We build welding cells for makers of rail cars and truck bodies, about 60 a year. Their panels are a 2 mm aluminium skin on 5 mm flanges. Fusion welding warps them, so the joints will be friction stir spots. We need a floor-mounted robot arm with a friction stir spot welding head.

Stations stand all round the arm, so no direction may be out of reach. Between welding jobs the same arm carries heavy clamping frames. It must hold its full load when the power fails. Panels have edge ribs up to 45 mm high overall, which the head must pass, and fixtures leave 150 mm free beneath the sheet.

The arm bolts to our floor plates: eight M24 at (±497, ±90) and (±90, ±497) mm from the centre. Its tool flange is ISO 9409-1-200-6-M12. Our lift truck has forks 150 × 50 mm, 580 mm between centres. The cells are dusty and get sprayed with water.

| Need | Target or limit |
|---|---|
| Payload | 500 kg, centred 200 mm in front of the flange |
| Reach, turning axis to wrist centre | at least 2,500 mm |
| Speed of the three main axes | at least 65°/s |
| Welding force | 12 kN |
| Tool speed | at least 2,500 rpm |
| Spot's distance from the panel's edge | up to 240 mm |
| Life of the tool's bearings | 8,000 h of welding |
| Mass, complete | at most 3,000 kg (lift truck) |
| Supply | 400 V three-phase, 13 kW averaged over a cycle |
| Environment | IP65, 10 to 55 °C |
| Cost to build | €90,000 each |

**Design reasoning**

**What the arm has to hold**

I take an upper arm of 1,300 mm and a forearm of 1,025 mm, on a shoulder 500 mm forward of the turning axis. The wrist centre then reaches 2,826 mm. The flange lies 290 mm further out, so the load's centre is 490 mm from the wrist centre.

With everything level, 500 kg loads the shoulder with 4.9 kN × 2.82 m = 13.8 kN m. I estimate another 12 kN m for the arm itself, so about 26 kN m in all. The weld adds 12 kN, in any direction.

**Three choices that fix the layout**

| Question | Option | At the brief's limits | Result |
|---|---|---|---|
| Who resists the weld? | Arm presses on a backed fixture | Pressing sideways with the forearm upright: 12 kN × 1.025 m = 12.3 kN m on axis 3, which has 10.0 | Rejected |
| | C-frame in the head | Force stays in the head | Chosen |
| Who holds the shoulder? | The motor shared with axes 1 and 3, alone | 65°/s from 3,500 rpm allows 323:1, or 60 N m × 323 × 0.85 = 16.5 kN m | Rejected |
| | Dead weight, 0.8 m behind | 13.5 kN m needs 1,720 kg and breaks the mass limit | Rejected |
| | Gas-loaded oil cylinder | 13.5 kN m | Chosen |
| Where do the wrist motors go? | At the wrist | Every 10 kg loads axis 3 with 0.15 kN m more than behind the elbow | Rejected |
| | Behind the elbow | Costs concentric shafts and six bevel gears | Chosen |

**The cylinder that carries half the shoulder's load**

An 80 mm piston on a 36 mm rod has 4,009 mm² on its pulling side. Two 2.8 l accumulators hold 125 bar with the arm upright. With the arm level, 0.93 l of oil has moved and the pressure is about 153 bar. On a lever of 220 mm that gives 15.3 N/mm² × 4,009 mm² × 0.22 m = 13.5 kN m.

At 55 °C I estimate 232 bar after a fast full stroke. A disc bursts at 330 bar, where the tube's 10 mm wall sees about 150 MPa at the bore, against at least 295 MPa yield for S355 in stock thick enough for its collar.

**Axis by axis**

| Axis | Must hold | Drive, rated | Reducer, rated |
|---|---|---|---|
| 1 | Acceleration only | 8.4 kN m (21.9 peak) | 11.0 |
| 2 | about 12.5 kN m, after the cylinder; 13.0 at 10 °C, when its gas is weaker | 13.3 | 13.5 |
| 3 | 7.4 from the load, about 1.8 own weight | 10.0 | 10.0 |
| 4, 5 | 2.4 from the load, plus own weight | 2.8 | 2.8 |
| 6 | Nothing, with the load on its axis | 2.2 | 2.8 |
| Plunge | 12.0 kN | 12.3 kN | ball screw 16.9 kN |

On axes 4 and 5 about 0.4 kN m is left for the swing housing, reducer 6 and flange. Their centre lies less than 290 mm out, so they may weigh up to 139 kg.

Friction carries axis 4's torque into the fork. Fifteen M12 on a 128 mm circle grip 15 × 68 kN × 0.12 × 0.064 m = 7.8 kN m, against a 7.0 kN m peak on axis 4.

The brakes hold the load without power. At the shoulder, 120 N m × 260 = 31 kN m carries all 26 kN m even if the cylinder has lost its gas. Reducer 2 then stands at about twice its rating, which its supplier must confirm as an emergency load.

A fixed stop on axis 1 would leave a dead sector. Here a dog under the carousel swings a trailing flag against one of two buffers, which allows ±185°.

**Three drives through one forearm**

The middle wrist motor turns a 20 mm shaft directly. The outer two drive tubes of 35 and 45 mm around it through toothed belts. On a free span of 1.19 m the shaft would whirl at about 1,700 rpm, yet axis 6 needs 3,490 rpm. Needle bearings 120 mm inside each end of the middle tube steady it.

**A head that closes on itself**

The C-frame is 30 mm steel plate with a throat of 274 mm. I estimate that it opens 2.2 mm at 12 kN. The same outline in aluminium would open about three times as far.

The ball screw stands 127 mm behind the spindle. That offset puts 12 kN × 127 / 85 / 2 = 9.0 kN on each of four rail carriages, rated at 17.8 kN. Three angular contact bearings in tandem take the spindle's thrust, and a fourth faces them.

With no sheet in place, the drive's 19.8 kN peak on the pin's 4 mm tip would be 1,570 MPa. A shimmed steel stop therefore ends the plunge 0.5 mm short of the anvil.

**Making sixty a year**

| Pieces | Material | Process |
|---|---|---|
| Base, carousel, upper arm, fork | ductile iron | sand cast, milled |
| Forearm, swing housing, side covers | aluminium A356 | sand cast, milled |
| Head frame, spindle housing, adapter, motor plates | aluminium 6061-T6 | milled or turned |
| C-frame | 42CrMo4 | plasma cut, milled all round |
| Cylinder | S355 | turned, bore ground |
| Piston rod | 42CrMo4 | turned, ground, chromed |
| Wrist tubes and most shafts | 42CrMo4 | sawn or turned; seal lands hardened and ground |
| Axis 1 gears | 16MnCr5 | hobbed, hardened |
| Tool, anvil | H13 | turned, hardened to 50 HRC, shanks ground |
| Covers, boxes | DC01 sheet | laser cut, folded or rolled |

The cost aim and 60 sets a year favour sand patterns over dies. The castings need draft, cored rooms and 3 mm of stock on most machined faces. The forearm is aluminium because axis 3 lifts it. The fork is iron because its cheeks are squeezed between the belts and the swing housing, and iron is over twice as stiff.

The same aim keeps the bought sizes few. Axes 4 to 6 share one reducer and one motor. Axes 1 to 3 share one motor frame, with a larger brake at the shoulder.

**Cables, assembly and service**

Supply and data plug into a box at the rear of the base. The harness rolls as a loop in the drum, then loops past the shoulder and the elbow. The head has a socket of its own, for a hose pack that is still to be designed: its length and its way past axes 4 to 6 have to be worked out, and until then the head has no supply.

Assembly runs upward: base, reducer 1, carousel, upper arm, forearm, cylinder, wrist. Both rear belts are tensioned through a window once their motors are in place. The head is built and shimmed on a bench, and goes on or off with six M12 screws. Motor 2 comes off without draining the oil, as the seal stays in its plate. But motors 2 and 3 take their brakes with them, and the joint could then drop. So before motor 2 comes off, the upper arm is set 10° forward, and a hardened pin, 30 mm thick and 200 mm long, goes through the stop dog under its hub into a bored boss in the carousel. The pin must come with the arm, but isn't in the model yet. At 294 mm from the axis the full 26 kN m loads it with 88 kN, or 125 MPa in shear. Across the 16 mm between dog and boss it also bends, with at least 88 kN × 8 mm / 2,651 mm³ = 266 MPa, so its steel and the pressure in its bores have to be worked out. Motor 3 comes off only with the upper arm 40° forward, the forearm 50° below square to it and the wrist straight. The forearm then hangs plumb, without the 9.2 kN m of a level one; it can at most settle by a few degrees, and a sling steadies it. If a motor is dead, a crane carries the arm to its place while the brake is released. At the shoulder a lever hoist to the floor must hold the arm down as well, as the cylinder's 13.5 kN m can lift an unloaded arm, which weighs in with 12 at most.

**Check against the brief**

- **Payload:** not shown yet. Axis 2 needs up to 13.0 of its 13.3 kN m and axis 3 9.2 of 10.0, with own weights estimated; these must be worked out from the model before release. Motors are usually rated in air of 40 °C, so their maker must confirm the torques at 55 °C. A load test is due. At 300 mm from the flange the load alone would ask 2.9 kN m of axis 5, which is too much.
- **Reach:** met, 2,826 mm.
- **All directions:** met, ±185°.
- **Main axis speed:** to be tested with full load. The drives are set for 90, 80 and 75°/s, but a lift at 65°/s takes about 17 kW from motor 2 or 12 kW from motor 3, each rated at 8 kW, so it can last only seconds.
- **Load held without power:** met. Axis 2 holds 31 kN m against 26, axis 3 17 against 9.2, and axes 4 and 5 about 6 against 2.4 plus own weight.
- **Welding force:** met, as the drive's 19.8 kN peak covers 12 kN for the seconds of a spot. It holds 12.3 kN without end, at an assumed efficiency of 85%; with the head upside down the slide's weight comes off that.
- **Tool speed:** 3,000 rpm running free. In the weld to be tested: at 2,500 rpm the 3.7 kW motor gives 14 N m.
- **2 + 5 mm joint:** to be tested. At 12 kN the stack must be at least 3.5 + 0.2 + 2.2 = 5.9 mm, so thinner stacks need a shorter pin.
- **Distance from edge:** met, 274 mm.
- **Ribs:** met, 50.5 mm under the open pin.
- **Room beneath the sheet:** met, 129 mm used.
- **Bearing life:** to be tested; I estimate 10,000 h.
- **Mass:** met, 2,490 kg by estimate.
- **Floor bolts and flange:** met; eight holes for M24 at (±497, ±90) and (±90, ±497) mm, and six M12 threads on a 200 mm circle.
- **Truck forks:** met; two tunnels of 210 × 70 mm, 580 mm apart.
- **Supply:** 400 V met; 13 kW to be tested. A lift at 80°/s takes about 20 kW from motor 2 while it lasts.
- **IP65:** missed on the head, whose rails and ball screw lie open. Before the head's release, a sealed fabric jacket from frame to slide, slack enough for the full stroke, must enclose them, leave the 50.5 mm opening free and pass a dust and water-jet test. To be tested on the arm. The model still lacks this jacket, whose folds and clamped edges have to be worked out.
- **10 to 55 °C:** to be tested.
- **Cost:** not costed; the parts list has to be priced before release. Sand castings, shared motors and reducers, and the plate C-frame serve it.

The cables are the weakest point. The moving loops flex on an estimated 95 to 116 mm, where 7.5 × 19 mm = 142 mm would be comfortable, so they need wider loops or cables rated for 95 mm, and then a life test. In the connector box the fixed cables bend on about 40 mm, where 4 × 19 mm = 76 mm is usual, so the box must become deeper. The head also narrows axis 5's ±120°, because its plunge motor and C-frame can meet the wrist; the controller's limits for it are still to be worked out.

design.py (build123d, millimetres) builds the pieces and their assembly, and ends with product, the parts list, where each made piece names the folder of its shop programs. Part 1 of 6:

FILE: design.py
"""Six-axis 500 kg arm with a friction stir spot welding head.

Each link is modelled in its own frame: x forward, y toward the upper arm's side, z up.
"""
import functools
import math
from bisect import bisect
from collections import defaultdict, namedtuple
from contextlib import contextmanager
from itertools import accumulate

from build123d import *


def polar(radius, angle):
    return radius * math.cos(math.radians(angle)), radius * math.sin(math.radians(angle))


def circle_of(count, diameter, first=None, centre=(0, 0)):
    """Evenly spaced places; they straddle the first axis unless a first angle is given."""
    first = 180 / count if first is None else first
    return [(centre[0] + u, centre[1] + v) for u, v in (polar(diameter / 2, first + 360 * k / count) for k in range(count))]


def grid(us, vs):
    return [(u, v) for u in us for v in vs]


def moved(places, by):
    return [(p[0] + by[0], p[1] + by[1], *p[2:]) for p in places]


def swung(places, angle):
    return [(*polar(math.hypot(*p[:2]), math.degrees(math.atan2(p[1], p[0])) + angle), *p[2:]) for p in places]


def radial(centre, y, angle, radius):
    """A place on a barrel about y, with its z outward; the angle runs from x to z."""
    return Pos(centre[0], y, centre[1]) * Rot(0, 90 - angle, 0) * Pos(0, 0, radius)


def oblong(u0, u1, v0, v1, radius=0):
    return [(u0, v0, radius), (u1, v0, radius), (u1, v1, radius), (u0, v1, radius)]


# ---------------------------------------------------------------- axes
SHOULDER = (500, 1045)  # axis 2: forward of axis 1, above the floor
UPPER_ARM = 1300
FOREARM = 1025
FOREARM_DROP = 55  # axis 4 lies below axis 3
FLANGE = 290
LEAN, DIP = 11, 42  # the upper arm from upright, the forearm from level
ELBOW = (0, UPPER_ARM)
TUBE = (0, -FOREARM_DROP)
CENTRE = [(0, 0)]

# ---------------------------------------------------------------- fits and screws
STOCK = 3  # on the machined faces of castings
CHEEK_STOCK = 4  # on the fork's cored inner face
GROUND = 0.3  # left on a face for the grinder
EDGE_BREAK = 0.3  # off every cut edge that a hand meets
PLAY = 0.06  # off a spigot's diameter
TIGHT = 0.02  # on a pressed shaft's diameter
SLIP = 0.03  # F7, on the bore of a keyed hub that comes off by hand
SNUG = 0.012  # the k5 and K7 seats of a bearing, drawn into its rings
TIGHT_BORES = {"K7": [(50, -0.018, 0.007), (80, -0.021, 0.009), (120, -0.025, 0.01), (180, -0.028, 0.012)], "P7": [(80, -0.051, -0.021), (120, -0.059, -0.024)]}  # ISO 286
SQUEEZE = 0.14  # of a seal's section
WASHER, SET_SCREW = 1.6, 10
CORD, CORD_GROOVE = 2.5, (3.4, 2)  # O-rings, squeezed by a fifth
LIP_SEALS = {"Shaft seal": (45, 62, 8), "Input seal": (55, 72, 8), "Cross shaft seal": (26, 42, 7), "Input 5 seal": (36, 50, 7), "Swing seal": (80, 100, 7)}  # DIN 3760
PITCH = {3: 0.5, 4: 0.7, 5: 0.8, 6: 1, 8: 1.25, 10: 1.5, 12: 1.75, 16: 2, 20: 2.5, 24: 3}
CLEARANCE = {3: 3.4, 4: 4.5, 5: 5.5, 6: 6.6, 8: 9, 10: 11, 12: 13.5, 16: 17.5, 20: 22, 24: 26}
SCREW_HEAD = {3: 5.5, 4: 7, 5: 8.5, 6: 10, 8: 13, 10: 16, 12: 18, 16: 24, 20: 30}  # ISO 4762
SCREW_KEY = {3: 2.5, 4: 3, 5: 4, 6: 5, 8: 6, 10: 8, 12: 10, 16: 14, 20: 17}
Key = namedtuple("Key", "wide high long sunk")
KEYS = {16: Key(5, 5, 12, 3), 20: Key(6, 6, 32, 3.5), 35: Key(8, 5, 25, 3), 38: Key(10, 8, 36, 5), 45: Key(8, 5, 25, 3)}  # by shaft, DIN 6885; the thin tubes take a low key
CIRCLIPS = {20: (1.2, 19), 35: (1.5, 33), 45: (1.75, 42.5)}  # DIN 471: thickness, groove
CLIP_END, SHIM = 4.5, 1  # a shaft's length past the hub that its circlip holds; the pack that sets a mesh or an end play

# ---------------------------------------------------------------- reducers and motors
Reducer = namedtuple("Reducer", "flange body carrier length back front circle count screw out_circle out_screw per_pillar sun crank through")
BIG = Reducer(500, 430, 340, 180, 160, 120, 466, 20, 16, 285, 20, 4, 27, 92, True)  # axis 1; a driver passes the centre gear to its output screws
HEAVY = Reducer(510, 450, 340, 205, 160, 120, 480, 20, 16, 272, 20, 4, 27, 92, True)  # axis 2
MEDIUM = Reducer(386, 330, 260, 195, 130, 100, 360, 20, 12, 208, 16, 4, 20, 70, True)  # axis 3
SMALL = Reducer(250, 210, 160, 88, 80, 55, 231, 12, 10, 128, 12, 5, 27, 53, False)
REDUCERS = {1: BIG, 2: HEAVY, 3: MEDIUM, 4: SMALL, 5: SMALL, 6: SMALL}
Motor = namedtuple("Motor", "side length lug spigot circle screw shaft reach rotor stack brake")
MAIN_MOTOR = Motor(190, 390, 18, 180, 215, 12, 38, 80, 110, 255, 55)  # IEC flange FF215
SHOULDER_MOTOR = MAIN_MOTOR._replace(brake=75)
WRIST_MOTOR = Motor(156, 292, 14, 130, 165, 10, 20, -40, 84, 120, 41)  # IEC flange FF165, keyed hollow shaft
SPINDLE_MOTOR = Motor(108, 295, 18, 95, 115, 8, 20, 58, 58, 165, 41)  # IEC flange FF115
PLUNGE_MOTOR = Motor(108, 165, 12, 95, 115, 8, 16, 30, 50, 70, 23)
STATOR = 0.76  # of a motor's side
RATIO = {1: 61, 2: 260, 3: 240, 4: 161, 5: 161, 6: 161}
EFFICIENCY = 0.85

# ---------------------------------------------------------------- base
FOOT_RADIUS, DECK, COLUMN_TOP = 540, 140, 560
PAD_HIGH, PAD_HALF, PAD_BACK = 36, 160, 462
FLOOR_BOLTS = grid((-497, 497), (-90, 90)) + grid((-90, 90), (-497, 497))
FLOOR_DOWELS = [(0, -497), (0, 497)]
DRAIN, DRAIN_HIGH = (0, -140), 525  # of axis 1's oil, through the reducer's carrier and the column
# The trailing stop of axis 1: a dog under the carousel swings a flag against either of two buffers, at 186 degrees each way
# If the buffer is crushed, the flag lies on the bracket's anvil at 192 degrees, with the dog still on its flat flank and 25 from its end.
STOP_FACE, STOP_SHELF, STOP_SCREWS = 212, 534, grid((-70, -32, 32, 70), (502,))
FLAG_PIVOT, FLAG_LONG, FLAG_WIDE, FLAG_HIGH, FLAG_BUFFER = (236, 0), 122, 30, 50, 65
FLAG_SWING, FLAG_HOME, STOP_DOG, DOG_LOW = 45, 62, (-320, 0), 548
BUFFER, LARGE_BUFFER, SMALL_BUFFER = (40, 25, 8), (50, 30, 10), (25, 20, 6)  # diameter, height, stud
FORK_POCKET = (185, 395, 36, 106)  # y and z of the lift-truck tunnels
DRUM_RADIUS, DRUM_TOP, SHEET = 460, 566, 2
# The cable loop rolls between the drum and an inner wall; its lower leg lies on a glide ring, and its upper leg on a shelf
LOOP_RADIUS, LOOP_INLET, LOOP_START, LOOP_END = 404, 222, 290, 305
GUIDE_THICK, GUIDE_SCREWS = 4, grid((-265, 265), (-130, 130))
WALL_RADIUS, WALL_HEIGHTS, WALL_HALF, WALL_MIDDLES = 365, (165, 555), 58.4, (351, 108)
WALL_SCREWS, WALL_SCREW_HIGH, WALL_FOOT, WALL_BRACKET = (-52, 0, 52), 44, 335, 4
WALL_FEET = [polar(WALL_FOOT, middle + angle) for middle, angle in grid(WALL_MIDDLES, WALL_SCREWS)]
SHELF_LOW, SHELF_TOP, SHELF_HALF, SHELF_MIDDLE, SHELF_SCREWS = 480, 490, 62.9, 229.5, (-58, 0, 58)
SHELF_PILLARS = [polar(WALL_FOOT, SHELF_MIDDLE + angle) for angle in SHELF_SCREWS]
DRUM_SPAN = (0.1, 162.5)  # each half, from the front seam to the rear post
DRUM_SCREWS, DRUM_SCREW_HIGH = (4, 81.3, 158.6), 158
DRUM_HALF = (DRUM_SPAN[1] - DRUM_SPAN[0]) / 2
POST_FACE, POST_HALF, POST_TOP = -475, 118, 545
FLAT_GASKET, FLAT_GASKET_FREE = 1.6, 2
POST_WINDOW = oblong(-80, 80, 340, 490, 25)
POST_WALL, POST_RECESS, POST_GROMMET = -454, oblong(-80, 80, 340, 458, 25), (0, 410)
# Above the recess the window leaves the post's milled face bare: a screw each for the earth leads of the supply, the box and its lid
EARTH_SCREWS, BOX_STUD, LID_STUD = grid((0, -45, 45), (474,)), (-116, 370), (112, 290)
CONTACT_WASHERS = {6: (6.1, 14, 1.3), 8: (8.2, 18, 1.4)}
POST_SCREWS = [(0, 515), *grid((-98, 98), (320, 515))]
BOX_OUTLINE, BOX_DEEP = [(-146, 134), (146, 134), (146, 536), (-146, 536)], 97
BOX_WALL, LID_OUTLINE, GASKET = BOX_DEEP - 4, oblong(-153, 153, 127, 543, 4), 6
BOX_PILLARS = grid((-131, 131), (152, 520))
SOCKETS, SOCKET_PLATE = [(-80, 410), (0, 410), (80, 410)], 30  # motors 1 to 3, data, motors 4 to 6
SOCKET_SCREWS = grid((-16, 16), (-65, 65))  # size 24 B bulkhead housing
# Each connector has an insert of its own, and two code pins that enter no other socket
CONNECTORS = {"Base": ("modular insert, 12 x 70 A and 12 x 10 A", ((-13.5, -52), (13.5, -52))), "Data": ("insert 64 x 10 A", ((-13.5, -52), (-13.5, 52))),
              "Wrist": ("insert 24 x 16 A", ((-13.5, -52), (13.5, 52)))}
BOARD_WIDE, BOARD_HIGH, BOARD_THICK, BOARD_AT = 200, 110, 1.6, (0, 205)
BOARD_SCREWS = grid((-94, 0, 94), (-49, 49))
BOARD_PLUGS = (56, 36, 16, -16, -36, -56, -78)  # resolvers 1 to 6, data

# ---------------------------------------------------------------- carousel
SKIRT, MOTOR_DECK = 570, 950
MODULE, PINION_TEETH, WHEEL_TEETH, GEAR_LOW = 3, 24, 78, 869
PINION_WIDE, WHEEL_WIDE, BACKLASH = 44, 40, 0.1
PINION_HUB = [(29, PINION_WIDE), (29, 72), (24, 77)]  # up to the shoulder of the motor's shaft
# The reducer locates its input shaft, so the outer ring of the bearing above the centre gear floats in the deck; a cap closes each end of the bore
CENTRE_BORE, CENTRE_BEARING, CAP_SEAT = 62, MOTOR_DECK - 27, 9
MOTOR_1_ANGLE = 205
MOTOR_1 = polar(MODULE * (PINION_TEETH + WHEEL_TEETH) / 2, MOTOR_1_ANGLE)
BARREL_RADIUS, BARREL_BACK, SHOULDER_FACE, WELL_FLOOR = 277, -162, 45, -45
RECESS_FLOOR, RECESS_FILLET = SHOULDER_FACE - 8, 12  # where the upper arm's hub and its dogs turn
PLATE_SPIGOT, PLATE_OUTSIDE, PLATE_THICK, PLATE_SCREWS = 320, 380, 20, circle_of(8, 352)
PLATE_RING, PLATE_SEAL = 325, -6  # the bore of a motor plate's O-ring, and the floor of its seal's seat
CABLE_HOLE = (0, -382)
CORE_WINDOWS = [(110, (-330, 820)), (90, (150, 830))]
PIVOT, PIVOT_FACE = (-400, 920), 295
# rows: z, x from, x to, y from, y to, fullness, parting
TUB_ROWS = [(596, -405, 415, -246, 246, 2.6, 0), (690, -515, 490, -232, 218, 4, 0), (790, -540, 560, -224, 198, 5, 0), (860, -527, 588, -220, 189, 5, 0), (915, -504, 595, -218, 184, 5, 0)]
TUB_EDGE = 30
# Under the shoulder the core stands further back from the leaning chin, and a web carries the barrel's face down to reducer 1's ring
CHIN_SETBACK, CHIN_WEB, CHIN_WEB_THICK = 12, [(200, 600), (600, 600), (600, 830), (240, 830), (200, 760)], 25
CHEEK_OUTLINE = [(620, 810, 40), (520, 1312, 60), (100, 1115, 120), (40, 900, 40), (400, 660, 40)]
FLANK_OUTLINE = [(330, 900, 30), (270, 1240, 40), (-125, 1010, 300), (-440, 1005, 110), (-525, 745, 120), (-480, 612, 60), (-330, 600, 30), (-300, 900, 30)]

# ---------------------------------------------------------------- upper arm and counterbalance
HUB_FACE, HUB_RADIUS, SCOOP_FLOOR = SHOULDER_FACE + 6, 273, 280
ELBOW_FACE, ELBOW_RADIUS = 225, 210
# Cast lugs at the ends of a rib back the buffers of axes 2 and 3; the upper arm's dogs meet them 2 degrees past the range.
Stop = namedtuple("Stop", "centre face middle inner outer ends meets")
STOPS = {2: Stop(SHOULDER, SHOULDER_FACE, SHOULDER_FACE + 28, 281, 325, (11, -42), (112, -42)), 3: Stop((0, 0), ELBOW_FACE, ELBOW_FACE + 20, 214, 258, (60, -10), (192, -56))}
STOP_LUG = 66  # a lug's length round the barrel
# Motor 2 takes its brake along, so a pin of 30 first locks the upper arm, 10 degrees forward, to the carousel
LOCK_LEAN, LOCK_BORE = 10, 31
ARM_LOCK = swung([(287, -66)], STOPS[2].ends[1] + STOPS[2].meets[1])  # through the lower stop dog
CAROUSEL_LOCK = moved(swung(ARM_LOCK, -LOCK_LEAN), SHOULDER)
ARM_PARTING = 350
ARM_ROWS = [(z, x0, x1, y0, y1, 8, ARM_PARTING) for z, x0, x1, y0, y1 in [
    (-130, -215, 205, 202, 424), (30, -234, 196, 198, 428), (200, -234, 162, 198, 430), (400, -226, 126, 202, 434), (650, -216, 92, 218, 438),
    (900, -210, 96, 246, 440), (1080, -204, 150, 272, 440), (1230, -200, 194, 278, 440), (1498, -198, 198, 280, 440)]]
SPINE_ROWS = [(z, x0, x1, 320, y1, 3.2, 390) for z, x0, x1, y1 in [
    (10, -215, -75, 446), (250, -220, -52, 456), (520, -209, -48, 462), (720, -203, -54, 466), (950, -197, -48, 470), (1130, -192, 50, 472), (1280, -188, 176, 474), (1487, -187, 187, 474)]]
# The core rises into the spine and leaves it a wall of about 20: height, both sides and crest
SPINE_CORE = [(40, -184, -106, 424), (75, -198, -90, 426), (250, -199, -68, 435), (520, -189, -70, 441), (950, -176, -68, 449), (1020, -173, -52, 450), (1130, -168, 18, 450),
              (1230, -158, 106, 450), (1300, -154, 154, 449), (1380, -136, 136, 448), (1435, -92, 92, 446), (1458, -50, 50, 426)]
ARM_WALL, ARM_WINDOW, ARM_GROMMET = 15, oblong(-115, -5, 540, 740, 50), (-125, 385)  # core and cable ways in the inner wall
GROMMET_FACE, GROMMET = 194, 80
CLAMP_PADS, CLAMP_FACE, CLAMP_SCREW = [(-75, 175), (-65, 925)], 474, 62
CLAMP_SEAT = 22
LUG, LUG_RADIUS, LUG_FACE = (-218, -48), 82, 431
BALANCER_PLANE, CLEVIS_GAP, CLEVIS = 350, 64, [(-130, 150), (20, 75, 30), (70, 20, 40), (190, -130), (-130, -130)]
LUG_SPACER = 315  # the floor of its counterbore in the inner cheek
# As a real gas, at 55 C, a fast full stroke reaches 232 bar and 93 kN: 70% of the vessels' rating, at which a disc bursts.
PISTON, ROD, CYLINDER, CYLINDER_FROM, CYLINDER_TO, PRECHARGE, BURST = 80, 36, 100, 80, 450, 115, 330
COLLAR, CYLINDER_NOSE, SPIGOT_LONG = 122, 88, 4  # the spigot centres the manifold
Thread = namedtuple("Thread", "d pitch long relief")
TAIL_THREAD, ROD_THREAD, RELIEF_RADIUS = Thread(95, 2, 22, 4), Thread(27, 2, 32, 6), 1.5
EYE_FLOOR, EYE_LOCK, BREATHER = CYLINDER_FROM - TAIL_THREAD.long - 2, (68, 0), (48, -20, -63)  # under the eye
MANIFOLD_PORTS = {"Pressure gauge": 100, "Fill valve": -100, "Bursting disc": -150}
MANIFOLD_THICK, MANIFOLD_HALF = 50, 186
ACCUMULATOR_OFFSET, ACCUMULATOR_RADIUS = 146, 86
GLAND_SCREWS = circle_of(6, 104, 0)
PISTON_GROOVE, ROD_SEAL, ROD_BUSH, FINE = (PISTON - 10, -13, -7), ROD + 10, ROD + 4, 1.5
GUIDE_RINGS, GUIDE_RING, ROD_GROOVE = (-28, -2), (PISTON - 3, 9.7), 4
# Piston and eye are tightened to 540 N m, or 125 kN, so the rod's threads see little of each stroke's change of load
ROD_FLATS, SPANNER_HOLES = 30, circle_of(2, 50)
ROD_FROM, ROD_TO = -577, -85  # the rod's shoulders, from the lug
# A set screw in a groove locks each pin: place, diameter, y, lean of the screw, radius of the boss
PIN_LOCKS = {"carousel": (PIVOT, 60, 250, -90, 69), "upper arm": (LUG, 40, 300, -150, 82)}

# ---------------------------------------------------------------- forearm
FOREARM_BACK, FOREARM_FRONT, FOREARM_SIDE, FOREARM_TOP = -345, 490, -155, 215
# rows: x, z from, z to, y from, y to, fullness, parting
FOREARM_ROWS = [(x, z0, z1, -half, half, n, 0) for x, z0, z1, half, n in [
    (-330, -296, 186, 102, 6), (-200, -262, 180, 118, 4.5), (0, -228, 168, 140, 3), (200, -214, 135, 148, 2.4), (380, -205, 100, 148, 2), (470, -201, 91, 146, 2)]]
FLARE_ROWS = [(x, z0, z1, -y, 100, n, 0) for x, z0, z1, y, n in [(90, -180, 135, 202, 4), (205, -170, 104, 181, 4), (320, -150, 55, 158, 3), (435, -120, 10, 140, 2.4)]]  # blends the barrel into the tube
FOREARM_WALL, BEARING_WALL = 18, -252
MOTOR_PITCH = 160
WRIST_MOTORS = {axis: (0, -FOREARM_DROP + k * MOTOR_PITCH) for axis, k in ((4, -1), (5, 1), (6, 0))}
SHAFT_TAIL, MOTOR_KEY = -403, -384
BACK_OUTLINE, BACK_SCREWS = oblong(-106, 106, -302, 192, 28), grid((-90, 90), (-275, -135, 25, 165))
BACK_DOWELS = [(-90, -205), (90, 95)]
# Both motor belts are tensioned and checked through a window, with their motors in place
BELT_WINDOW, WINDOW_COVER, WINDOW_FACE = oblong(-316, -284, -180, 70, 14), oblong(-336, -264, -198, 88, 10), -114
WINDOW_SCREWS = grid((-326, -274), (-184, -98, -12, 74))
GEAR_WALL, GEAR_CAP, GEAR_CAP_SCREWS = 122, 236, circle_of(8, 254)  # they close reducer 3's grease room
SEAL_WALL = 468  # closes reducer 4's
TUBE_LAND = (44.9, SEAL_WALL - 16, SEAL_WALL + 2)  # for the seal on tube 4, hardened and ground within h11: diameter, from, to
TOP_SCREWS = grid((-215, 225), (-28, 28))
CREST, CREST_GAP = oblong(-50, 50, -70, 70), 2  # between the pads, the cast barrel is milled clear of the top plate
HOSE_BOX = [(360, -432), (360, 46), (-262, 46), (-430, -105), (-430, -328), (-292, -432)]
HOSE_BOX_HIGH, TOP_PLATE = 132, 8
BRACKET_SCREWS, PLAIN_PILLARS = grid((330,), (-121, 22)), grid((330,), (-407, -264)) + grid((285,), (-264, -121)) + grid((-260,), (-407, 22))
HOSE_PILLARS, HOSE_PORTS = BRACKET_SCREWS + PLAIN_PILLARS, (-40, -340)
BRACKET_THICK, BRACKET_BEND, BRACKET_BACK, BRACKET_FRONT, BRACKET_SIDES = 5, 13, 305, 378, (-150, 36)
BRACKET_APRON = [(36, -BRACKET_BEND), (36, -30), (-60, -104, 20), (-162, -150, 40), (-162, -290, 12), (-270, -290, 18), (-205, -95, 60), (-150, -24), (-150, -BRACKET_BEND)]  # its tip is rounded to fit the tumbler

# ---------------------------------------------------------------- wrist, from the wrist centre
WRIST_RADIUS = 148
FORK_SEAT = FOREARM_FRONT + SMALL.back - FOREARM
CROSS_5, CROSS_6 = -292, -280  # the cross shafts
FORK_GAP, CHEEK_FACE, FORK_ROOT, GEAR_FLOOR, NECK_FLOOR = 130, 175, -220, CROSS_5 - 58, FORK_SEAT + 43
INPUT_FACE, COVER_SEAT, SWING_FACE = CHEEK_FACE - 5, FORK_ROOT - 9, FORK_GAP - 3
CHEEK_PAD = oblong(-96, 128, -130, 130)  # milled and ground for reducer 5
CARRIER_DOWELS = circle_of(2, 86, 60)
INPUT_5_SEAT, INPUT_5_END = 45, 45  # the shaft in reducer 5
WRIST_STOP, WRIST_DOG, WRIST_BUFFER = 121, 66, (150, 119.5)  # axis 5: where the dog meets a buffer, its half width, the buffers' radius and y
BEVEL_TEETH, BEVEL_MODULE, BEVEL_BACK, TUBE_BEVEL_BACK, BEVEL_NOSE = 24, 3, 63, 56, 28
BELT_PITCH, PULLEY_HALF, BELT_WIDE, BELT_BACK, BELT_PLANE = 8, 18, 30, 2.2, 194
# A roller on an eccentric hub bears on the back of each wrist belt: its place along and across the belt
ROLLER, ECCENTRIC, ROLLER_FOOT = 60, 5, BELT_PLANE - CHEEK_FACE
MOTOR_ROLLER, MOTOR_ROLLER_FOOT, SIDE_ROLLERS = (75, 31), 23, {5: (145, 21), 6: (145, 22)}
MOTOR_TEETH, TUBE_TEETH, SIDE_TEETH = 28, 36, 30
BELT_4, BELT_5 = -278, -322  # the rear belts, along the forearm
BEVEL_KEY = (BEVEL_NOSE + BEVEL_BACK) / 2
STEADY, NEEDLE = 120, (20, 26, 16)  # a sealed needle bearing on a shoulder so far inside each end of tube 5 keeps shaft 6 from whirling
# outside, inside, from, to, keys, circlips (the face that each holds, and the side it lies on); along the forearm
LONG_SHAFTS = {4: (45, 37, BELT_4 - 7, 560, (BELT_4 + 10, 520), ((BEARING_WALL + 2, -1), (BEARING_WALL + 18, 1))),
               5: (35, 25, BELT_5 - PULLEY_HALF - CLIP_END, FOREARM + CROSS_5 - BEVEL_NOSE + CLIP_END, (BELT_5, FOREARM + CROSS_5 - (BEVEL_NOSE + TUBE_BEVEL_BACK) / 2),
                   ((BELT_5 - PULLEY_HALF, -1), (FOREARM + CROSS_5 - BEVEL_NOSE, 1))),
               6: (20, 0, SHAFT_TAIL, FOREARM + CROSS_6 + 78 + CLIP_END, (MOTOR_KEY, FOREARM + CROSS_6 + BEVEL_KEY), ((FOREARM + CROSS_6 + BEVEL_NOSE, -1), (FOREARM + CROSS_6 + 78, 1)))}
CARTRIDGE, CARTRIDGE_SCREWS = 80, circle_of(4, 99)
CARTRIDGE_SEAL, CARTRIDGE_RING, SWING_SEAL, INPUT_SEAL = CHEEK_FACE - 22, SWING_FACE - 11, SWING_FACE - 32, INPUT_FACE - 22.5  # they keep the grease from the belts
GEAR_COVER_SCREWS = circle_of(8, 174)
COVER_OUTLINE = [(-360, -62, 60), (112, -98, 92), (112, 98, 92), (-360, 62, 60)]
COVER_SCREWS = [(97, 0), (-40, 72), (-40, -72), (-215, 59), (-215, -59)]
NOSE_FACE = 175
# Two cored windows lead from the swing housing's barrel into its nose, so reducer 6 fills and drains by the same plugs as reducer 5
SWING_PORTS, GREASE_WINDOW, GREASE_WINDOW_HIGH = 20, 26, 82
NOSE_THROAT = 56  # cored round input shaft 6, between two blind threads of reducer 5
TOOL_SCREWS, TOOL_PIN = circle_of(6, 200, 0), [(0, 100)]  # ISO 9409-1-200-6-M12
SIDE_SCREWS = circle_of(2, 200, 25) + circle_of(2, 200, -25)  # four more threads on that circle
HEAD_SCREWS = TOOL_SCREWS[::3] + SIDE_SCREWS  # they lie beside the head's frame, so the head comes off as one

# ---------------------------------------------------------------- welding head, from the flange
ADAPTER_RADIUS, ADAPTER_LONG, BLOCK_TOP = 138, 100, 162
FRAME_FRONT, FRAME_HALF, FRAME_LOW, FRAME_HIGH, CHANNEL_FLOOR = 175, 72, -160, 95, 132
FRAME_SCREWS = grid((-20, 20), (-70, 0, 70))
FRAME_DOWELS, TOWER_DOWELS, FOOT_DOWELS, C_DOWELS = grid((0,), (-35, 35)), grid((112,), (-25, 25)), grid((166,), (-54, 54)), grid((28, 90), (0,))
JUNCTION_SCREWS = [(34, 0), (80, 0)]
HEAD_SOCKET = (137, -104)
HEAD_SOCKET_SCREWS = grid((-29, 29), (0,))
RAILS, RAIL_MIDDLE, RAIL_HOLES, CARRIAGES = (-54, 54), -30, (-90, -30, 30, 90), (-95, -10)
CARRIAGE_SCREWS = [(y + u, z + v) for y, z in grid(RAILS, CARRIAGES) for u, v in grid((-16, 16), (-18, 18))]
SLIDE_BACK, SLIDE_FRONT = FRAME_FRONT + 30, 226
BALL_SCREW, LEAD, ANGLE_RATIO = (175, 0), 5, 5
NUT_SCREWS, NUT_BRACKET_SCREWS = circle_of(4, 51, centre=BALL_SCREW), grid((-23, 23), (-102, -86))
CELL_SCREWS = circle_of(4, 51, 0)[1:]
THRUST_TOP, RETAINER_THICK, RETAINER_SCREWS = FRAME_HIGH + 28, 4, grid((-21, 21), (-21, 21))
TOWER_TOP, TOWER_SCREWS, PLUNGE_HIGH = 235, grid((116, 160), (-59, 59)), 398
GEARBOX_SCREWS = grid((-36, 36), (-52, 52))
SPINDLE, SPINDLE_DRIVE = (302, 0), (402.2, 0)
HOUSING_LOW, HOUSING_HIGH, HOUSING_SCREWS = -30, 85, grid((-60, 60), (-12, 32))
QUILL_LOW, QUILL_SCREWS, NOSE_SCREWS = -140, circle_of(4, 130), circle_of(4, 96, 0)
SPINDLE_BELT, CASE_TOP, LID_TOP = 111, 132, 150
NUT_SEAT, NUT_BRACKET_LOW, CELL_HIGH, GEARBOX_BACK, AMPLIFIER_AT = -60, -112, 45, 130, 282
NUT_DOWEL, HOUSING_DOWEL = (0, -94), (0, 10)  # they carry the plunge force through the slide plate
# Three bearings in tandem take the 12 kN, for 10,000 h at full speed, and a fourth faces them
SPINDLE_SHOULDER, SPINDLE_NUT = -134, -50
SPINDLE_COLLAR, SPINDLE_SEAL, SPINDLE_TOP_SEAT = -222, -146, (60, 78)  # the seal runs on the collar under the shoulder
SPINDLE_THREAD, SPINDLE_CREST = (SPINDLE_NUT + 11, SPINDLE_NUT - 2), 34.9  # M35 x 1.5, 6g: the bearings pass over it
AMPLIFIER_SCREWS, DISTRIBUTOR_SCREWS = grid((AMPLIFIER_AT,), (-40, 40)), grid((-28, 28), (141,))
CASE_OUTLINE = [(228, -68, 12), (462, -68, 30), (462, 68, 30), (228, 68, 12)]
CASE_SCREWS, BELT_TAKE_UP = grid((244, 326), (-57, 57)), 3  # the lid slides with its motor, to slacken and tension the belt
GUARD_SCREWS = grid((215.5,), (-62, 20))
SPINDLE_TIP, ANVIL_TOP, ANVIL_SHANK, ANVIL_FIT_END = -295, -333, 12, -420
TOOL_SHANK, TOOL_SHANK_LONG = 9.98, 22  # ground after hardening, for the spindle's 10 H7
FOOT_LOW, FOOT_SCREWS, C_SCREWS = -185, grid((116, 146), (-54, 54)), [(62, 0), (118, 0)]
TOOL_LONG, PIN_CLEAR = 30, 0.5  # from the spindle to the pin's tip; from the tip to the unloaded anvil, with the slide on its stop
PLUNGE_END = ANVIL_TOP + PIN_CLEAR - (SPINDLE_TIP - TOOL_LONG)
PLUNGE_STOP, PLUNGE_STOP_SPIGOT = 38, 20  # it stands in line with the ball screw, between the heads of the load cell's screws
PLUNGE_STOP_FLOOR, PLUNGE_STOP_SCREW = FRAME_LOW - 6, FOOT_LOW + 9
C_THICK, C_SEAT, ANVIL_SCREW = 30, -372, (0, -396)
C_OUTLINE = [(132, FOOT_LOW + 2), (20, FOOT_LOW + 2), (-58, -245, 90), (-58, -420, 95), (150, -468, 400), (282, -422, 10), (282, -438), (320, -438), (320, C_SEAT + 2),
             (286, C_SEAT + 2), (150, -398, 300), (28, -378, 50), (28, -268, 45), (132, -228)]
C_HOLES = [(32, -224, 26), (-4, -252, 24), (-17, -298, 40), (-16, -352, 40), (16, -400, 34), (68, -417, 38), (128, -424, 38), (188, -419, 36), (243, -407, 28)]

# ---------------------------------------------------------------- cable clamps
CLAMP_HIGH = {17: 33.5, 21: 35.5, 23: 50, 26: 38, 35: 42.5, 48: 49}  # by bore: from the foot to the middle of the cable
# name: link, bore, foot, way the post stands, way the cable runs
CABLE_CLAMPS = {
    "drum inlet": ("base", 48, (*polar(212.2, LOOP_INLET), 330), (*polar(1, LOOP_INLET), 0.05), (*polar(1, LOOP_INLET + 90), 0)),
    "loop 1 start": ("base", 48, (*polar(LOOP_RADIUS, LOOP_START), DECK), (0, 0, 1), (*polar(1, LOOP_START + 90), 0)),
    "loop 1 end": ("carousel", 48, (*polar(LOOP_RADIUS, LOOP_END), SKIRT + 4), (0, 0, -1), (*polar(1, LOOP_END - 86), 0)),
    "loop 2 start": ("carousel", 35, (-30, -226, 880), (0, -1, 0), (-0.15, 0, 1)),
    "motor 1": ("carousel", 23, (-215, -224, 895), (0, -1, 0), (-0.7, 0, 1)),
    "motor 2": ("carousel", 26, (150, -156, 1040), (0, -1, 0), (1, 0, 0.3)),
    "loop 3 start": ("upper arm", 35, (-165, 212, 660), (0, -1, 0), (-0.9, 0, 1)),
    "loop 3 end": ("forearm", 35, (-52, 162, -208), (-0.25, 0, -1), (1, 0, -0.25)),
    "elbow": ("forearm", 35, (-130, -10, -256), (-0.2, 0, -1), (-1, -0.5, 0.2)),
    "motors 5 and 6": ("forearm", 21, (-234, -122, -130), (0, -1, 0), (-0.6, 0, 1)),
    "head frame": ("flange", 23, (137, -FRAME_HALF, 21), (0, -1, 0), (0.1, 0, 1)),
    "slide": ("slide", 17, (302, -68, 141), (0, -1, 0), (1, 0, 0.7)),
}

# ---------------------------------------------------------------- frames
BASE = Rot(0, 0, 180)
ARM = BASE * Pos(SHOULDER[0], 0, SHOULDER[1]) * Rot(0, LEAN, 0)
FORE = ARM * Pos(0, 0, UPPER_ARM) * Rot(0, DIP - LEAN, 0)
FORK = FORE * Pos(FOREARM, 0, -FOREARM_DROP)
SWING = FORK * Rot(0, -DIP, 0)
HEAD = SWING * Pos(FLANGE, 0, 0)
BALANCER_REACH = (BASE.inverse() * ARM * Pos(LUG[0], 0, LUG[1])).position - Vector(PIVOT[0], 0, PIVOT[1])
BALANCER = BASE * Pos(PIVOT[0], BALANCER_PLANE, PIVOT[1]) * Rot(0, -math.degrees(math.atan2(BALANCER_REACH.Z, BALANCER_REACH.X)), 0)
ROD_END = BALANCER * Pos(BALANCER_REACH.length, 0, 0)
LINK_FRAMES = {"base": BASE, "carousel": BASE, "upper arm": ARM, "forearm": FORE, "fork": FORK, "swing": SWING, "flange": HEAD, "slide": HEAD}


# ================================================================ features
# A feature lies along "x", "y" or "z"; places across it are (y, z), (x, z) or (x, y).
CUT = Mode.SUBTRACT
Bore = namedtuple("Bore", "at way d depth kind pitch blind")
Seat = namedtuple("Seat", "at way d depth inner fit span")
Flat = namedtuple("Flat", "corners way depth")
Keyway = namedtuple("Keyway", "at key")
Profile = namedtuple("Profile", "axis points")
OPEN_PIECES = []


def piece(build):
    """Builds a shape once, and keeps the list of its machined features with it."""
    @functools.cache
    def built(*sizes):
        OPEN_PIECES.append([])
        return build(*sizes), OPEN_PIECES.pop()

    @functools.wraps(build)
    def make(*sizes):
        return built(*sizes)[0]

    make.features = lambda *sizes: built(*sizes)[1]
    return make


def point(axis, w, at=(0, 0)):
    u, v = at[:2]
    return Vector({"x": (w, u, v), "y": (u, w, v), "z": (u, v, w)}[axis])


def across(axis, w):
    return {"x": Plane.YZ.offset(w), "y": Plane.XZ.offset(-w), "z": Plane.XY.offset(w)}[axis]


def outline(corners, plane=Plane.XY):
    """A sketch through corners (u, v) or (u, v, radius); radii that would overlap shrink until they meet."""
    if sum(a[0] * b[1] - a[1] * b[0] for a, b in zip(corners, [*corners[1:], corners[0]])) < 0:
        corners = corners[::-1]
    count, spots = len(corners), [Vector(c[:2]) for c in corners]
    runs = [spots[(k + 1) % count] - spots[k] for k in range(count)]
    wanted = [sum(c[2:]) * math.tan(math.radians(runs[k - 1].get_angle(runs[k]) / 2)) for k, c in enumerate(corners)]
    share = [runs[k].length / max(wanted[k] + wanted[(k + 1) % count], runs[k].length) for k in range(count)]
    backs = [wanted[k] * min(share[k - 1], share[k]) for k in range(count)]
    ends = [(spots[k] - runs[k - 1].normalized() * backs[k], spots[k] + runs[k].normalized() * backs[k]) for k in range(count)]
    edges = []
    for k, (start, end) in enumerate(ends):
        if (start - ends[k - 1][1]).length > 1e-5:
            edges.append(Edge.make_line(ends[k - 1][1], start))
        if backs[k]:
            edges.append(Edge.make_tangent_arc(start, runs[k - 1], end))
    return plane * Face(Wire(edges))


def slab(axis, corners, start, end, mode=Mode.ADD, draft=0):
    extrude(outline(corners, across(axis, start)), abs(end - start), dir=point(axis, math.copysign(1, end - start)), taper=draft, mode=mode)


def disc(axis, d, start, end, at=CENTRE, mode=Mode.ADD):
    with Locations(*[Plane(point(axis, (start + end) / 2, p), z_dir=point(axis, 1)) for p in at]):
        Cylinder(d / 2, abs(end - start), mode=mode)


def turned(axis, profile, at=(0, 0), mode=Mode.ADD, frame=Location()):
    """Revolves corners (radius, place along the axis)."""
    origin, side, along = point(axis, 0, at), point(axis, 0, (0, -1)), point(axis, 1)
    revolve(frame * outline(profile, Plane(origin, side, side.cross(along))), Axis(origin, along).located(frame), mode=mode)
    OPEN_PIECES[-1].append(Profile(axis, profile))


def stepped(axis, outside, inside=(), edge=0.5, nose=0):
    """A turned body from [place, diameter, place, diameter, ..., place], with a lead-in on every outer corner. nose: the length of a taper that leads the first corner into a seal."""
    def side(steps):
        return [(d / 2, w) for k, d in enumerate(steps) if k % 2 for w in (steps[k - 1], steps[k + 1])]

    corners, profile = side(outside) + side(inside or [outside[0], 0, outside[-1]])[::-1], []
    for before, here, after in zip([corners[-1], *corners], corners, [*corners[1:], corners[0]]):
        a, b = Vector(before) - Vector(here), Vector(after) - Vector(here)
        if nose and not profile:
            profile += [(here[0] - 0.4 * nose, here[1]), (here[0], here[1] + nose)]
        elif here[0] and a.cross(b).Z < 0 and min(a.length, b.length) > 2 * edge:
            profile += [(here[0] + edge * v.X, here[1] + edge * v.Y) for v in (a.normalized(), b.normalized())]
        else:
            profile.append(here)
    turned(axis, profile)


def seat(axis, d, mouth, floor, at=CENTRE, inner=0, fit=None, span=0):
    """A milled or bored round recess; with an inner diameter, a ring face; with a span, so many degrees of it each way. fit: its ISO 286 tolerance."""
    with BuildSketch(across(axis, mouth)) as ring:
        if span:
            for first in (-span, 0):
                SlotArc(Edge.make_circle((d + inner) / 4, Plane.XY, first, first + span), (d - inner) / 2)
        else:
            with Locations(*at):
                Circle(d / 2)
                if inner:
                    Circle(inner / 2, mode=CUT)
    way = point(axis, math.copysign(1, floor - mouth))
    extrude(ring.sketch, abs(floor - mouth), dir=way, mode=CUT)
    OPEN_PIECES[-1] += [Seat(point(axis, mouth, p), way, d, abs(floor - mouth), inner, fit, span) for p in at]


def flat(axis, corners, mouth, floor):
    """A cast pad that is milled down to size."""
    slab(axis, corners, mouth, floor, CUT)
    OPEN_PIECES[-1].append(Flat([point(axis, mouth, c) for c in corners], point(axis, math.copysign(1, floor - mouth)), abs(floor - mouth)))


def drilled(axis, d, start, end, at=CENTRE, kind="drill", blind=False, pitch=0, frame=Location()):
    """Holes: "drill", "flat" (flat bottom), "ream" or "tap". Blind ones end in the drill's point."""
    depth, way = abs(end - start), point(axis, math.copysign(1, end - start))
    planes = [Plane(frame * Plane(point(axis, start, p), z_dir=way).location) for p in at]
    core = (d - pitch) / 2 if kind == "tap" else d / 2 - 0.06 if kind == "ream" else d / 2
    floor = depth + (3 * pitch if kind == "tap" else 2 if kind == "ream" else 0)
    profile = [(0, 0), (d / 2, 0), (d / 2, depth)]
    if blind and floor > depth:
        profile += [(core, depth), (core, floor)]
    profile.append((0, floor + 0.6 * core if blind else depth))
    tool = Solid.revolve(Face(Wire.make_polygon([(r, 0, z) for r, z in profile])), 360, Axis.Z)
    add([p * tool for p in planes], mode=CUT)
    OPEN_PIECES[-1] += [Bore(p.origin, p.z_dir, d, depth, kind, pitch, blind) for p in planes]


def tapped(axis, m, start, end, at=CENTRE, blind=True, pitch=None, frame=Location()):
    drilled(axis, m, start, end, at, "tap", blind, pitch or PITCH[m], frame)


def bolt_holes(axis, m, start, end, at, head=None):
    """Clearance holes, counterbored down to where the head bears."""
    if head is not None:
        drilled(axis, math.ceil(SCREW_HEAD[m] + 1.5), start, head, at, "flat")
    drilled(axis, CLEARANCE[m], start if head is None else head, end, at, "flat" if m > 20 else "drill")


def keyway(d, *places):
    """Key seats on the +x side of a shaft along z."""
    size = KEYS[d]
    for z in places:
        with BuildSketch(Plane.YZ.offset(d / 2 - size.sunk)) as slot:
            with Locations((0, z)):
                SlotOverall(size.long, size.wide, rotation=90)
        extrude(slot.sketch, size.high, mode=CUT)
        OPEN_PIECES[-1].append(Keyway(Vector(d / 2 - size.sunk, 0, z), size))


def circlip_grooves(d, *clips):
    thick, floor = CIRCLIPS[d]
    for face, side in clips:
        turned("z", oblong(floor / 2, d, face - side * 0.1, face + side * thick), mode=CUT)


def seam_groove(radius, low, high):
    """A groove 1 deep round a turned housing, with both edges broken."""
    turned("z", [(radius - 1, low), (radius - EDGE_BREAK, low), (radius + 1, low - EDGE_BREAK - 1), (radius + 1, high + EDGE_BREAK + 1), (radius - EDGE_BREAK, high), (radius - 1, high)], mode=CUT)


def keeper_screws(outside, centre=(0, 0)):
    """Three large washers lap over a bearing's outer ring and keep it in its seat"""
    return circle_of(3, outside + 13, 30, centre)


def key_size(d):
    """A key's width, and how far it stands from the axis."""
    return KEYS[d].wide, d / 2 + KEYS[d].high - KEYS[d].sunk


def hub_keyway(d, start, end):
    wide, top = key_size(d)
    slab("z", oblong(0, top + 0.2, -wide / 2, wide / 2), start, end, CUT)


def fitted_key(d, start, end):
    wide, top = key_size(d)
    slab("z", oblong(0, top, -wide / 2, wide / 2), start, end)


def tray(corners, high):
    """A sheet floor on z = 0 with a wall bent up along each edge; the inner bend radius is one thickness."""
    slab("z", corners, 0, SHEET)
    wall = [(-1, 0), (2 * SHEET, 0, 2 * SHEET), (2 * SHEET, high), (SHEET, high), (SHEET, SHEET, SHEET), (-1, SHEET)]
    for a, b in zip(corners, [*corners[1:], corners[0]]):
        run = Vector(a) - Vector(b)
        way = run.normalized()
        extrude(outline(wall, Plane(Vector(b) + way, Vector(-way.Y, way.X), way)), run.length - 2, dir=way)


def soft_slab(axis, corners, start, end, radius):
    """A cast wall with rounded edges."""
    with BuildPart() as wall:
        slab(axis, corners, start, end)
        ends = wall.faces().sort_by(Axis((0, 0, 0), point(axis, 1)))
        fillet(ends[0].edges() + ends[-1].edges(), radius)
    return wall.part


def rib(corners, middle, thick):
    """A level rib that stands out along y and thins toward its crest, for draft."""
    root, crest = (extreme(c[1] for c in corners) for extreme in (min, max))
    with BuildPart() as web:
        slab("x", [(root, middle - thick / 2 - 3), (crest + 1, middle - thick / 2, 8), (crest + 1, middle + thick / 2, 8), (root, middle + thick / 2 + 3)], -500, 500)
        slab("z", corners, middle - thick, middle + thick, Mode.INTERSECT)
    return web.part


def tooth_flank(teeth, module, backlash, steps):
    """Radius and half angle (degrees) along an involute flank, from the root or base circle to the tip."""
    pitch_radius, pressure = teeth * module / 2, math.radians(20)
    base = pitch_radius * math.cos(pressure)
    low = max(base, pitch_radius - 1.25 * module)
    half = (math.pi * module / 2 - backlash) / (2 * pitch_radius) + math.tan(pressure) - pressure
    radii = [low + (pitch_radius + module - low) * k / steps for k in range(steps + 1)]
    return [(r, math.degrees(half - math.tan(math.acos(base / r)) + math.acos(base / r))) for r in radii]


def spur_outline(teeth):
    flank, root = tooth_flank(teeth, MODULE, BACKLASH, 4), (teeth / 2 - 1.25) * MODULE
    with BuildLine() as tooth:
        for hand in (-1, 1):
            Spline(*[polar(r, hand * a) for r, a in flank])
            if flank[0][0] > root:
                Line(polar(root, hand * flank[0][1]), polar(flank[0][0], hand * flank[0][1]))
        CenterArc((0, 0), flank[-1][0], -flank[-1][1], 2 * flank[-1][1])
        CenterArc((0, 0), root, flank[0][1], 360 / teeth - 2 * flank[0][1])
    return Face(Wire([edge.rotate(Axis.Z, 360 * k / teeth) for k in range(teeth) for edge in tooth.edges()]))

# ================================================================ lofted bodies
def section(x, y0, y1, z0, z1, n, mid, slope, side):
    """The outline across X at x: y0 to y1 wide at height mid, z0 to z1 high. n: 2 an ellipse, 3 full, 6 nearly square; (above, below) if they differ. Both halves lean in from mid by slope, the draft."""
    y, half, edges = (y0 + y1) / 2, (y1 - y0) / 2, []
    for high, power in zip((z1 - mid, z0 - mid), n if isinstance(n, tuple) else (n, n)):
        if abs(high) < 1e-6:
            edges.append(Edge.make_line((x, y1, mid), (x, y0, mid)))
            continue
        lean, count = min(slope * abs(high), 0.6 * half), 32 if power > 7 else 12  # a nearly square outline needs more points to keep its draft
        turns = [k * math.pi / 400 for k in range(401)]
        rise = [abs(math.sin(t)) ** (2 / power) if 0 < k < 400 else 0 for k, t in enumerate(turns)]
        fine = [Vector(x, y + (half - lean * r) * math.copysign(abs(math.cos(t)) ** (2 / power), math.cos(t)), mid + high * r) for t, r in zip(turns, rise)]
        run = [0, *accumulate((b - a).length for a, b in zip(fine, fine[1:]))]
        spots = [(bisect(run, s := run[-1] * k / count) - 1, s) for k in range(1, count)]
        points = [fine[0], *(fine[i] + (fine[i + 1] - fine[i]) * ((s - run[i]) / (run[i + 1] - run[i])) for i, s in spots), fine[-1]]
        ways = [Vector(0, -lean, way * high).normalized() * (run[-1] / count) for way in (1, -1)]
        edges.append(Edge.make_spline(points, ways, parameters=list(range(count + 1)), scale=False))
    return Wire([edges[side < 0], Edge.make_line((x, y0, mid), (x, y1, mid))] if side else edges)


def rounded(s, depth, how):
    """Rows that close the end s over depth: a "dome", a barrel about "y" or "z" (which narrows at its tip, for draft), or "flat" with an edge of that radius."""
    x, y0, y1, z0, z1, n, mid = s
    y, out = (y0 + y1) / 2, []
    for f in (0.12, 0.2, 0.3, 0.4, 0.5, 0.6, 0.7, 0.8, 0.87, 0.93, 0.97, 0.99, 1):
        fy, fz = {"dome": (f, f), "y": (1, f), "z": (f, 1 - (1 - f) ** 4 * 1.3), "flat": (1, 1)}[how]
        edge = abs(depth) * (1 - f) * (how == "flat")
        out.append((x + depth * (1 - math.sqrt(1 - f * f)), y + (y0 - y) * fy + edge, y + (y1 - y) * fy - edge, mid + (z0 - mid) * fz + edge, mid + (z1 - mid) * fz - edge, n, mid))
    return out


def even(rows):
    """Rows at even steps, on curves that pass through the given ones and never overshoot them: a loft through uneven sections bulges."""
    flat = [(*r[:5], *(r[5] if isinstance(r[5], tuple) else (r[5], r[5])), r[6]) for r in rows]
    steps = [math.hypot(b[0] - a[0], max(abs(v - u) for u, v in zip(a[1:5], b[1:5]))) for a, b in zip(flat, flat[1:])]
    rates = [[(v - u) / h for u, v in zip(a, b)] for a, b, h in zip(flat, flat[1:], steps)]
    slopes = [rates[0], *([2 * p * q / (p + q) if p * q > 0 else 0 for p, q in zip(a, b)] for a, b in zip(rates, rates[1:])), rates[-1]]
    out, count = [], min(max(round(sum(steps) / 15), 20), 40)
    for i in range(count):
        s, k = i * sum(steps) / (count - 1), 0
        while k < len(steps) - 1 and s > steps[k]:
            s, k = s - steps[k], k + 1
        t, h = s / steps[k], steps[k]
        r = [(1 + 2 * t) * (1 - t) ** 2 * a + t * (1 - t) ** 2 * h * p + t * t * (3 - 2 * t) * b + t * t * (t - 1) * h * q for a, b, p, q in zip(flat[k], flat[k + 1], slopes[k], slopes[k + 1])]
        out.append((*r[:5], (r[5], r[6]), r[7]))
    return out


def laid(rows, wall, start, end, past):
    rows = [(*r[:5], r[5] if len(r) > 5 else 2.5, r[6] if len(r) > 6 else (r[3] + r[4]) / 2) for r in rows]
    if wall:
        slope = lambda k, i: (rows[min(k + 1, len(rows) - 1)][i] - rows[max(k - 1, 0)][i]) / (rows[min(k + 1, len(rows) - 1)][0] - rows[max(k - 1, 0)][0])
        rows = [(r[0], *(r[i] + wall * math.hypot(1, slope(k, i)) * (1 if i % 2 else -1) for i in range(1, 5)), *r[5:]) for k, r in enumerate(rows)]
    for way, how in ((1, start), (-1, end)):
        first, rest = (rows[0], rows[1:]) if way > 0 else (rows[-1], rows[-2::-1])
        first = (first[0] + way * (wall if how else -past * bool(wall)), *first[1:])
        rows = ((rounded(first, way * max(how[0] - wall, 1), how[1]) if how else [first]) + rest)[::way]
    return even(rows)


def body(rows, wall=0.0, start=None, end=None, side=0, past=1.0, draft=1.5, at=Plane.XY):
    """A smooth solid along X through rows (x, y0, y1, z0, z1, n, mid); n and mid may be left off; mid = z0 (a flat bottom) is for solid bodies with square or dome ends only.
    start, end: (depth, "dome", "y", "z" or "flat") closes that end inside the first or last x, round or with an edge radius, and the next row lies further in than depth; None cuts it square and leaves it open.
    With wall: the room inside, which runs past an open end. side: 1 or -1 gives only what lies above or below mid; a room then reaches 1 past it, so that a half shell is the one less the other. at: where X, Y and Z lie."""
    rows = [(*r[:6], r[6] - side * bool(wall)) for r in laid(rows, wall, start, end, past)]
    near = [(rows[max(k - 1, 0)], rows[min(k + 1, len(rows) - 1)]) for k in range(len(rows))]
    steep = [min(math.hypot(1, max(abs(b[1] - a[1]), abs(b[2] - a[2])) / (b[0] - a[0])), 4) for a, b in near]
    return Solid.make_loft([at * section(*r, math.tan(math.radians(draft)) * s, side) for r, s in zip(rows, steep)])


def plain_body(rows, at, wall=0):
    """A smooth body through a few evenly spaced rows, cut square at both ends; with a wall, the room inside, straight from row to row."""
    return Solid.make_loft([at * section(x, y0 + wall, y1 - wall, z0 + wall, z1 - wall, n, mid, math.tan(math.radians(1.5)), 0) for x, y0, y1, z0, z1, n, mid in rows], ruled=bool(wall))


# ================================================================ castings: skin and room as cast, then the machining
def case_screws(size, turn=0):
    return circle_of(size.count, size.circle, 180 / size.count + turn)


def output_screws(size):
    """Three groups, one through each pillar of a reducer's carrier."""
    step = 15 if size.through else 20
    return [polar(size.out_circle / 2, pillar + step * (k - (size.per_pillar - 1) / 2)) for pillar in (90, 210, 330) for k in range(size.per_pillar)]


# Each gear room has a port to fill it and one to drain or vent it: link, place, length of the passage
OIL_PORTS = [("carousel", Pos(10, 88, MOTOR_DECK - 5), 28), ("base", Pos(0, -202.5, DRAIN_HIGH) * Rot(90, 0, 0), 204 + DRAIN[1]),  # axis 1
             ("carousel", radial(SHOULDER, -5, 58, BARREL_RADIUS), 58),  # axis 2, with a level plug
             *[("carousel", Pos(x, WELL_FLOOR - STOCK, z) * Rot(90, 0, 0), 40) for x, z in moved([polar(212, -90), polar(212, 25)], SHOULDER)],
             *[("forearm", radial((0, 0), 165, angle, ELBOW_RADIUS + 1), 34) for angle in (110, 290)],  # axis 3
             *[("forearm", radial((SEAL_WALL + 7, TUBE[1]), 0, angle, WRIST_RADIUS + 1), 50) for angle in (90, 270)],  # axis 4
             *[("fork", radial((-290, 0), 0, angle, 131), 30) for angle in (90, 270)],  # the mitre gears
             ("swing", radial((0, 0), SWING_PORTS, 270, 138), 40), ("swing", radial((0, 0), SWING_PORTS, 90, 132), 34)]  # axes 5 and 6
# At an axis's zero, the pin of its cartridge drops into a notch in the other link: link, place, length of the pin, distance to the notched face
GAUGES = {1: ("base", radial((0, 580), 0, 180, DRUM_RADIUS + 24), 18, 21),
          2: ("carousel", radial(SHOULDER, STOPS[2].middle, 5, 323.5), 46, 47.5),
          3: ("forearm", radial((0, 0), STOPS[3].middle, 52, 255.5), 46, 48),
          4: ("forearm", radial((FOREARM_FRONT + 105, TUBE[1]), 0, 270, 140), 18, 21),
          5: ("fork", Pos(-84, -147, -104) * Rot(90, 0, 0), 18, 21),
          6: ("swing", radial((FLANGE - 20, 0), 0, 270, 144), 18, 19)}


def clamp_places(link):
    return [Plane(foot, runs, stands).location for on_link, _, foot, stands, runs in CABLE_CLAMPS.values() if on_link == link]


def clamp_bosses(link, mode=Mode.ADD):
    with Locations(*[place * Pos(0, 0, -15 if mode == Mode.ADD else -16) for place in clamp_places(link)]):
        Cone(28, 19, 30, mode=mode)


def clamp_threads(link):
    for place in clamp_places(link):
        tapped("z", 10, 0, -15, frame=place)


def port(place, passage, bore=8):
    drilled("z", bore, 0, -passage, blind=True, frame=place)
    tapped("z", 12, 0, -12, pitch=FINE, frame=place)


def oil_ports(link):
    for on_link, place, passage in OIL_PORTS:
        if on_link == link:
            port(place, passage)


def gauge_port(axis, sunk=0, frame=Location(), thin_wall=False):
    _, place, pin, _ = GAUGES[axis]
    if sunk:
        drilled("z", 24, sunk, 0, kind="flat", frame=frame * place)
    if thin_wall:
        tapped("z", 12, 0, -pin, blind=False, pitch=FINE, frame=frame * place)
    else:
        port(frame * place, pin + 1, 5)


def gauge_notch(axis, frame=Location()):
    _, place, _, face = GAUGES[axis]
    drilled("z", 6, 1 - face, -0.5 - face, blind=True, frame=frame * place)


def motor_roller(axis):
    """The foot of a rear belt's roller: x, and the place of its screw."""
    hand, plane = (1, BELT_4) if axis == 4 else (-1, BELT_5)
    return plane + hand * MOTOR_ROLLER_FOOT, (-MOTOR_ROLLER[1], WRIST_MOTORS[axis][1] + hand * (MOTOR_ROLLER[0] + ECCENTRIC))


def pin_lock(link):
    """Where the set screw's tip meets the floor of the pin's groove."""
    at, d, y, lean, _ = PIN_LOCKS[link]
    return Pos(at[0], y, at[1]) * Rot(0, lean, 0) * Pos(0, 0, d / 2 - 2)


def pin_lock_thread(link):
    _, d, _, _, boss = PIN_LOCKS[link]
    drilled("z", 9, boss - d / 2 + 2, 16, kind="flat", frame=pin_lock(link))
    tapped("z", 8, 16, 0, blind=False, frame=pin_lock(link))


@piece
def base_skin():
    with BuildPart() as skin:
        turned("z", [(0, -STOCK), (FOOT_RADIUS, -STOCK), (FOOT_RADIUS - 1, 30, 12), (472, DECK + STOCK, 6), (462, DECK + STOCK), (460, 176), (440, 176, 4), (437, DECK, 8),
                     (222, DECK, 40), (200, COLUMN_TOP + 8, 5), (166, COLUMN_TOP + 8), (165, COLUMN_TOP + STOCK), (0, COLUMN_TOP + STOCK)])
        recess = loft([outline(oblong(PAD_BACK + 4 - grow, 620, -PAD_HALF - 2 * grow, PAD_HALF + 2 * grow, 22), Plane.XY.offset(z))
                       for z, grow in ((PAD_HIGH, 0), (DECK + 10, 3))], mode=Mode.PRIVATE)
        add([Rot(0, 0, angle) * recess for angle in (0, 90, 180, 270)], mode=CUT)
        for angle in (0, 90, 180, 270):
            slab("z", swung(oblong(PAD_BACK + 20, FOOT_RADIUS + 2, 10 - PAD_HALF, PAD_HALF - 10, 14), angle), -STOCK, PAD_HIGH, draft=1.5)
        slab("z", oblong(POST_FACE - 12, -436, -POST_HALF - 6, POST_HALF + 6, 14), 110, POST_TOP, draft=1)
        slab("y", [(-450, 535), (-450, 562, 4), (-467, 562), (-467, 598, 4), (-487, 598, 4), (-487, 556), (-476, 535)], -18, 18)  # carries the zeroing cartridge
        slab("z", oblong(150, STOP_FACE + 10, -95, 95, 10), DECK - 10, STOP_SHELF, draft=1)
    return skin.part
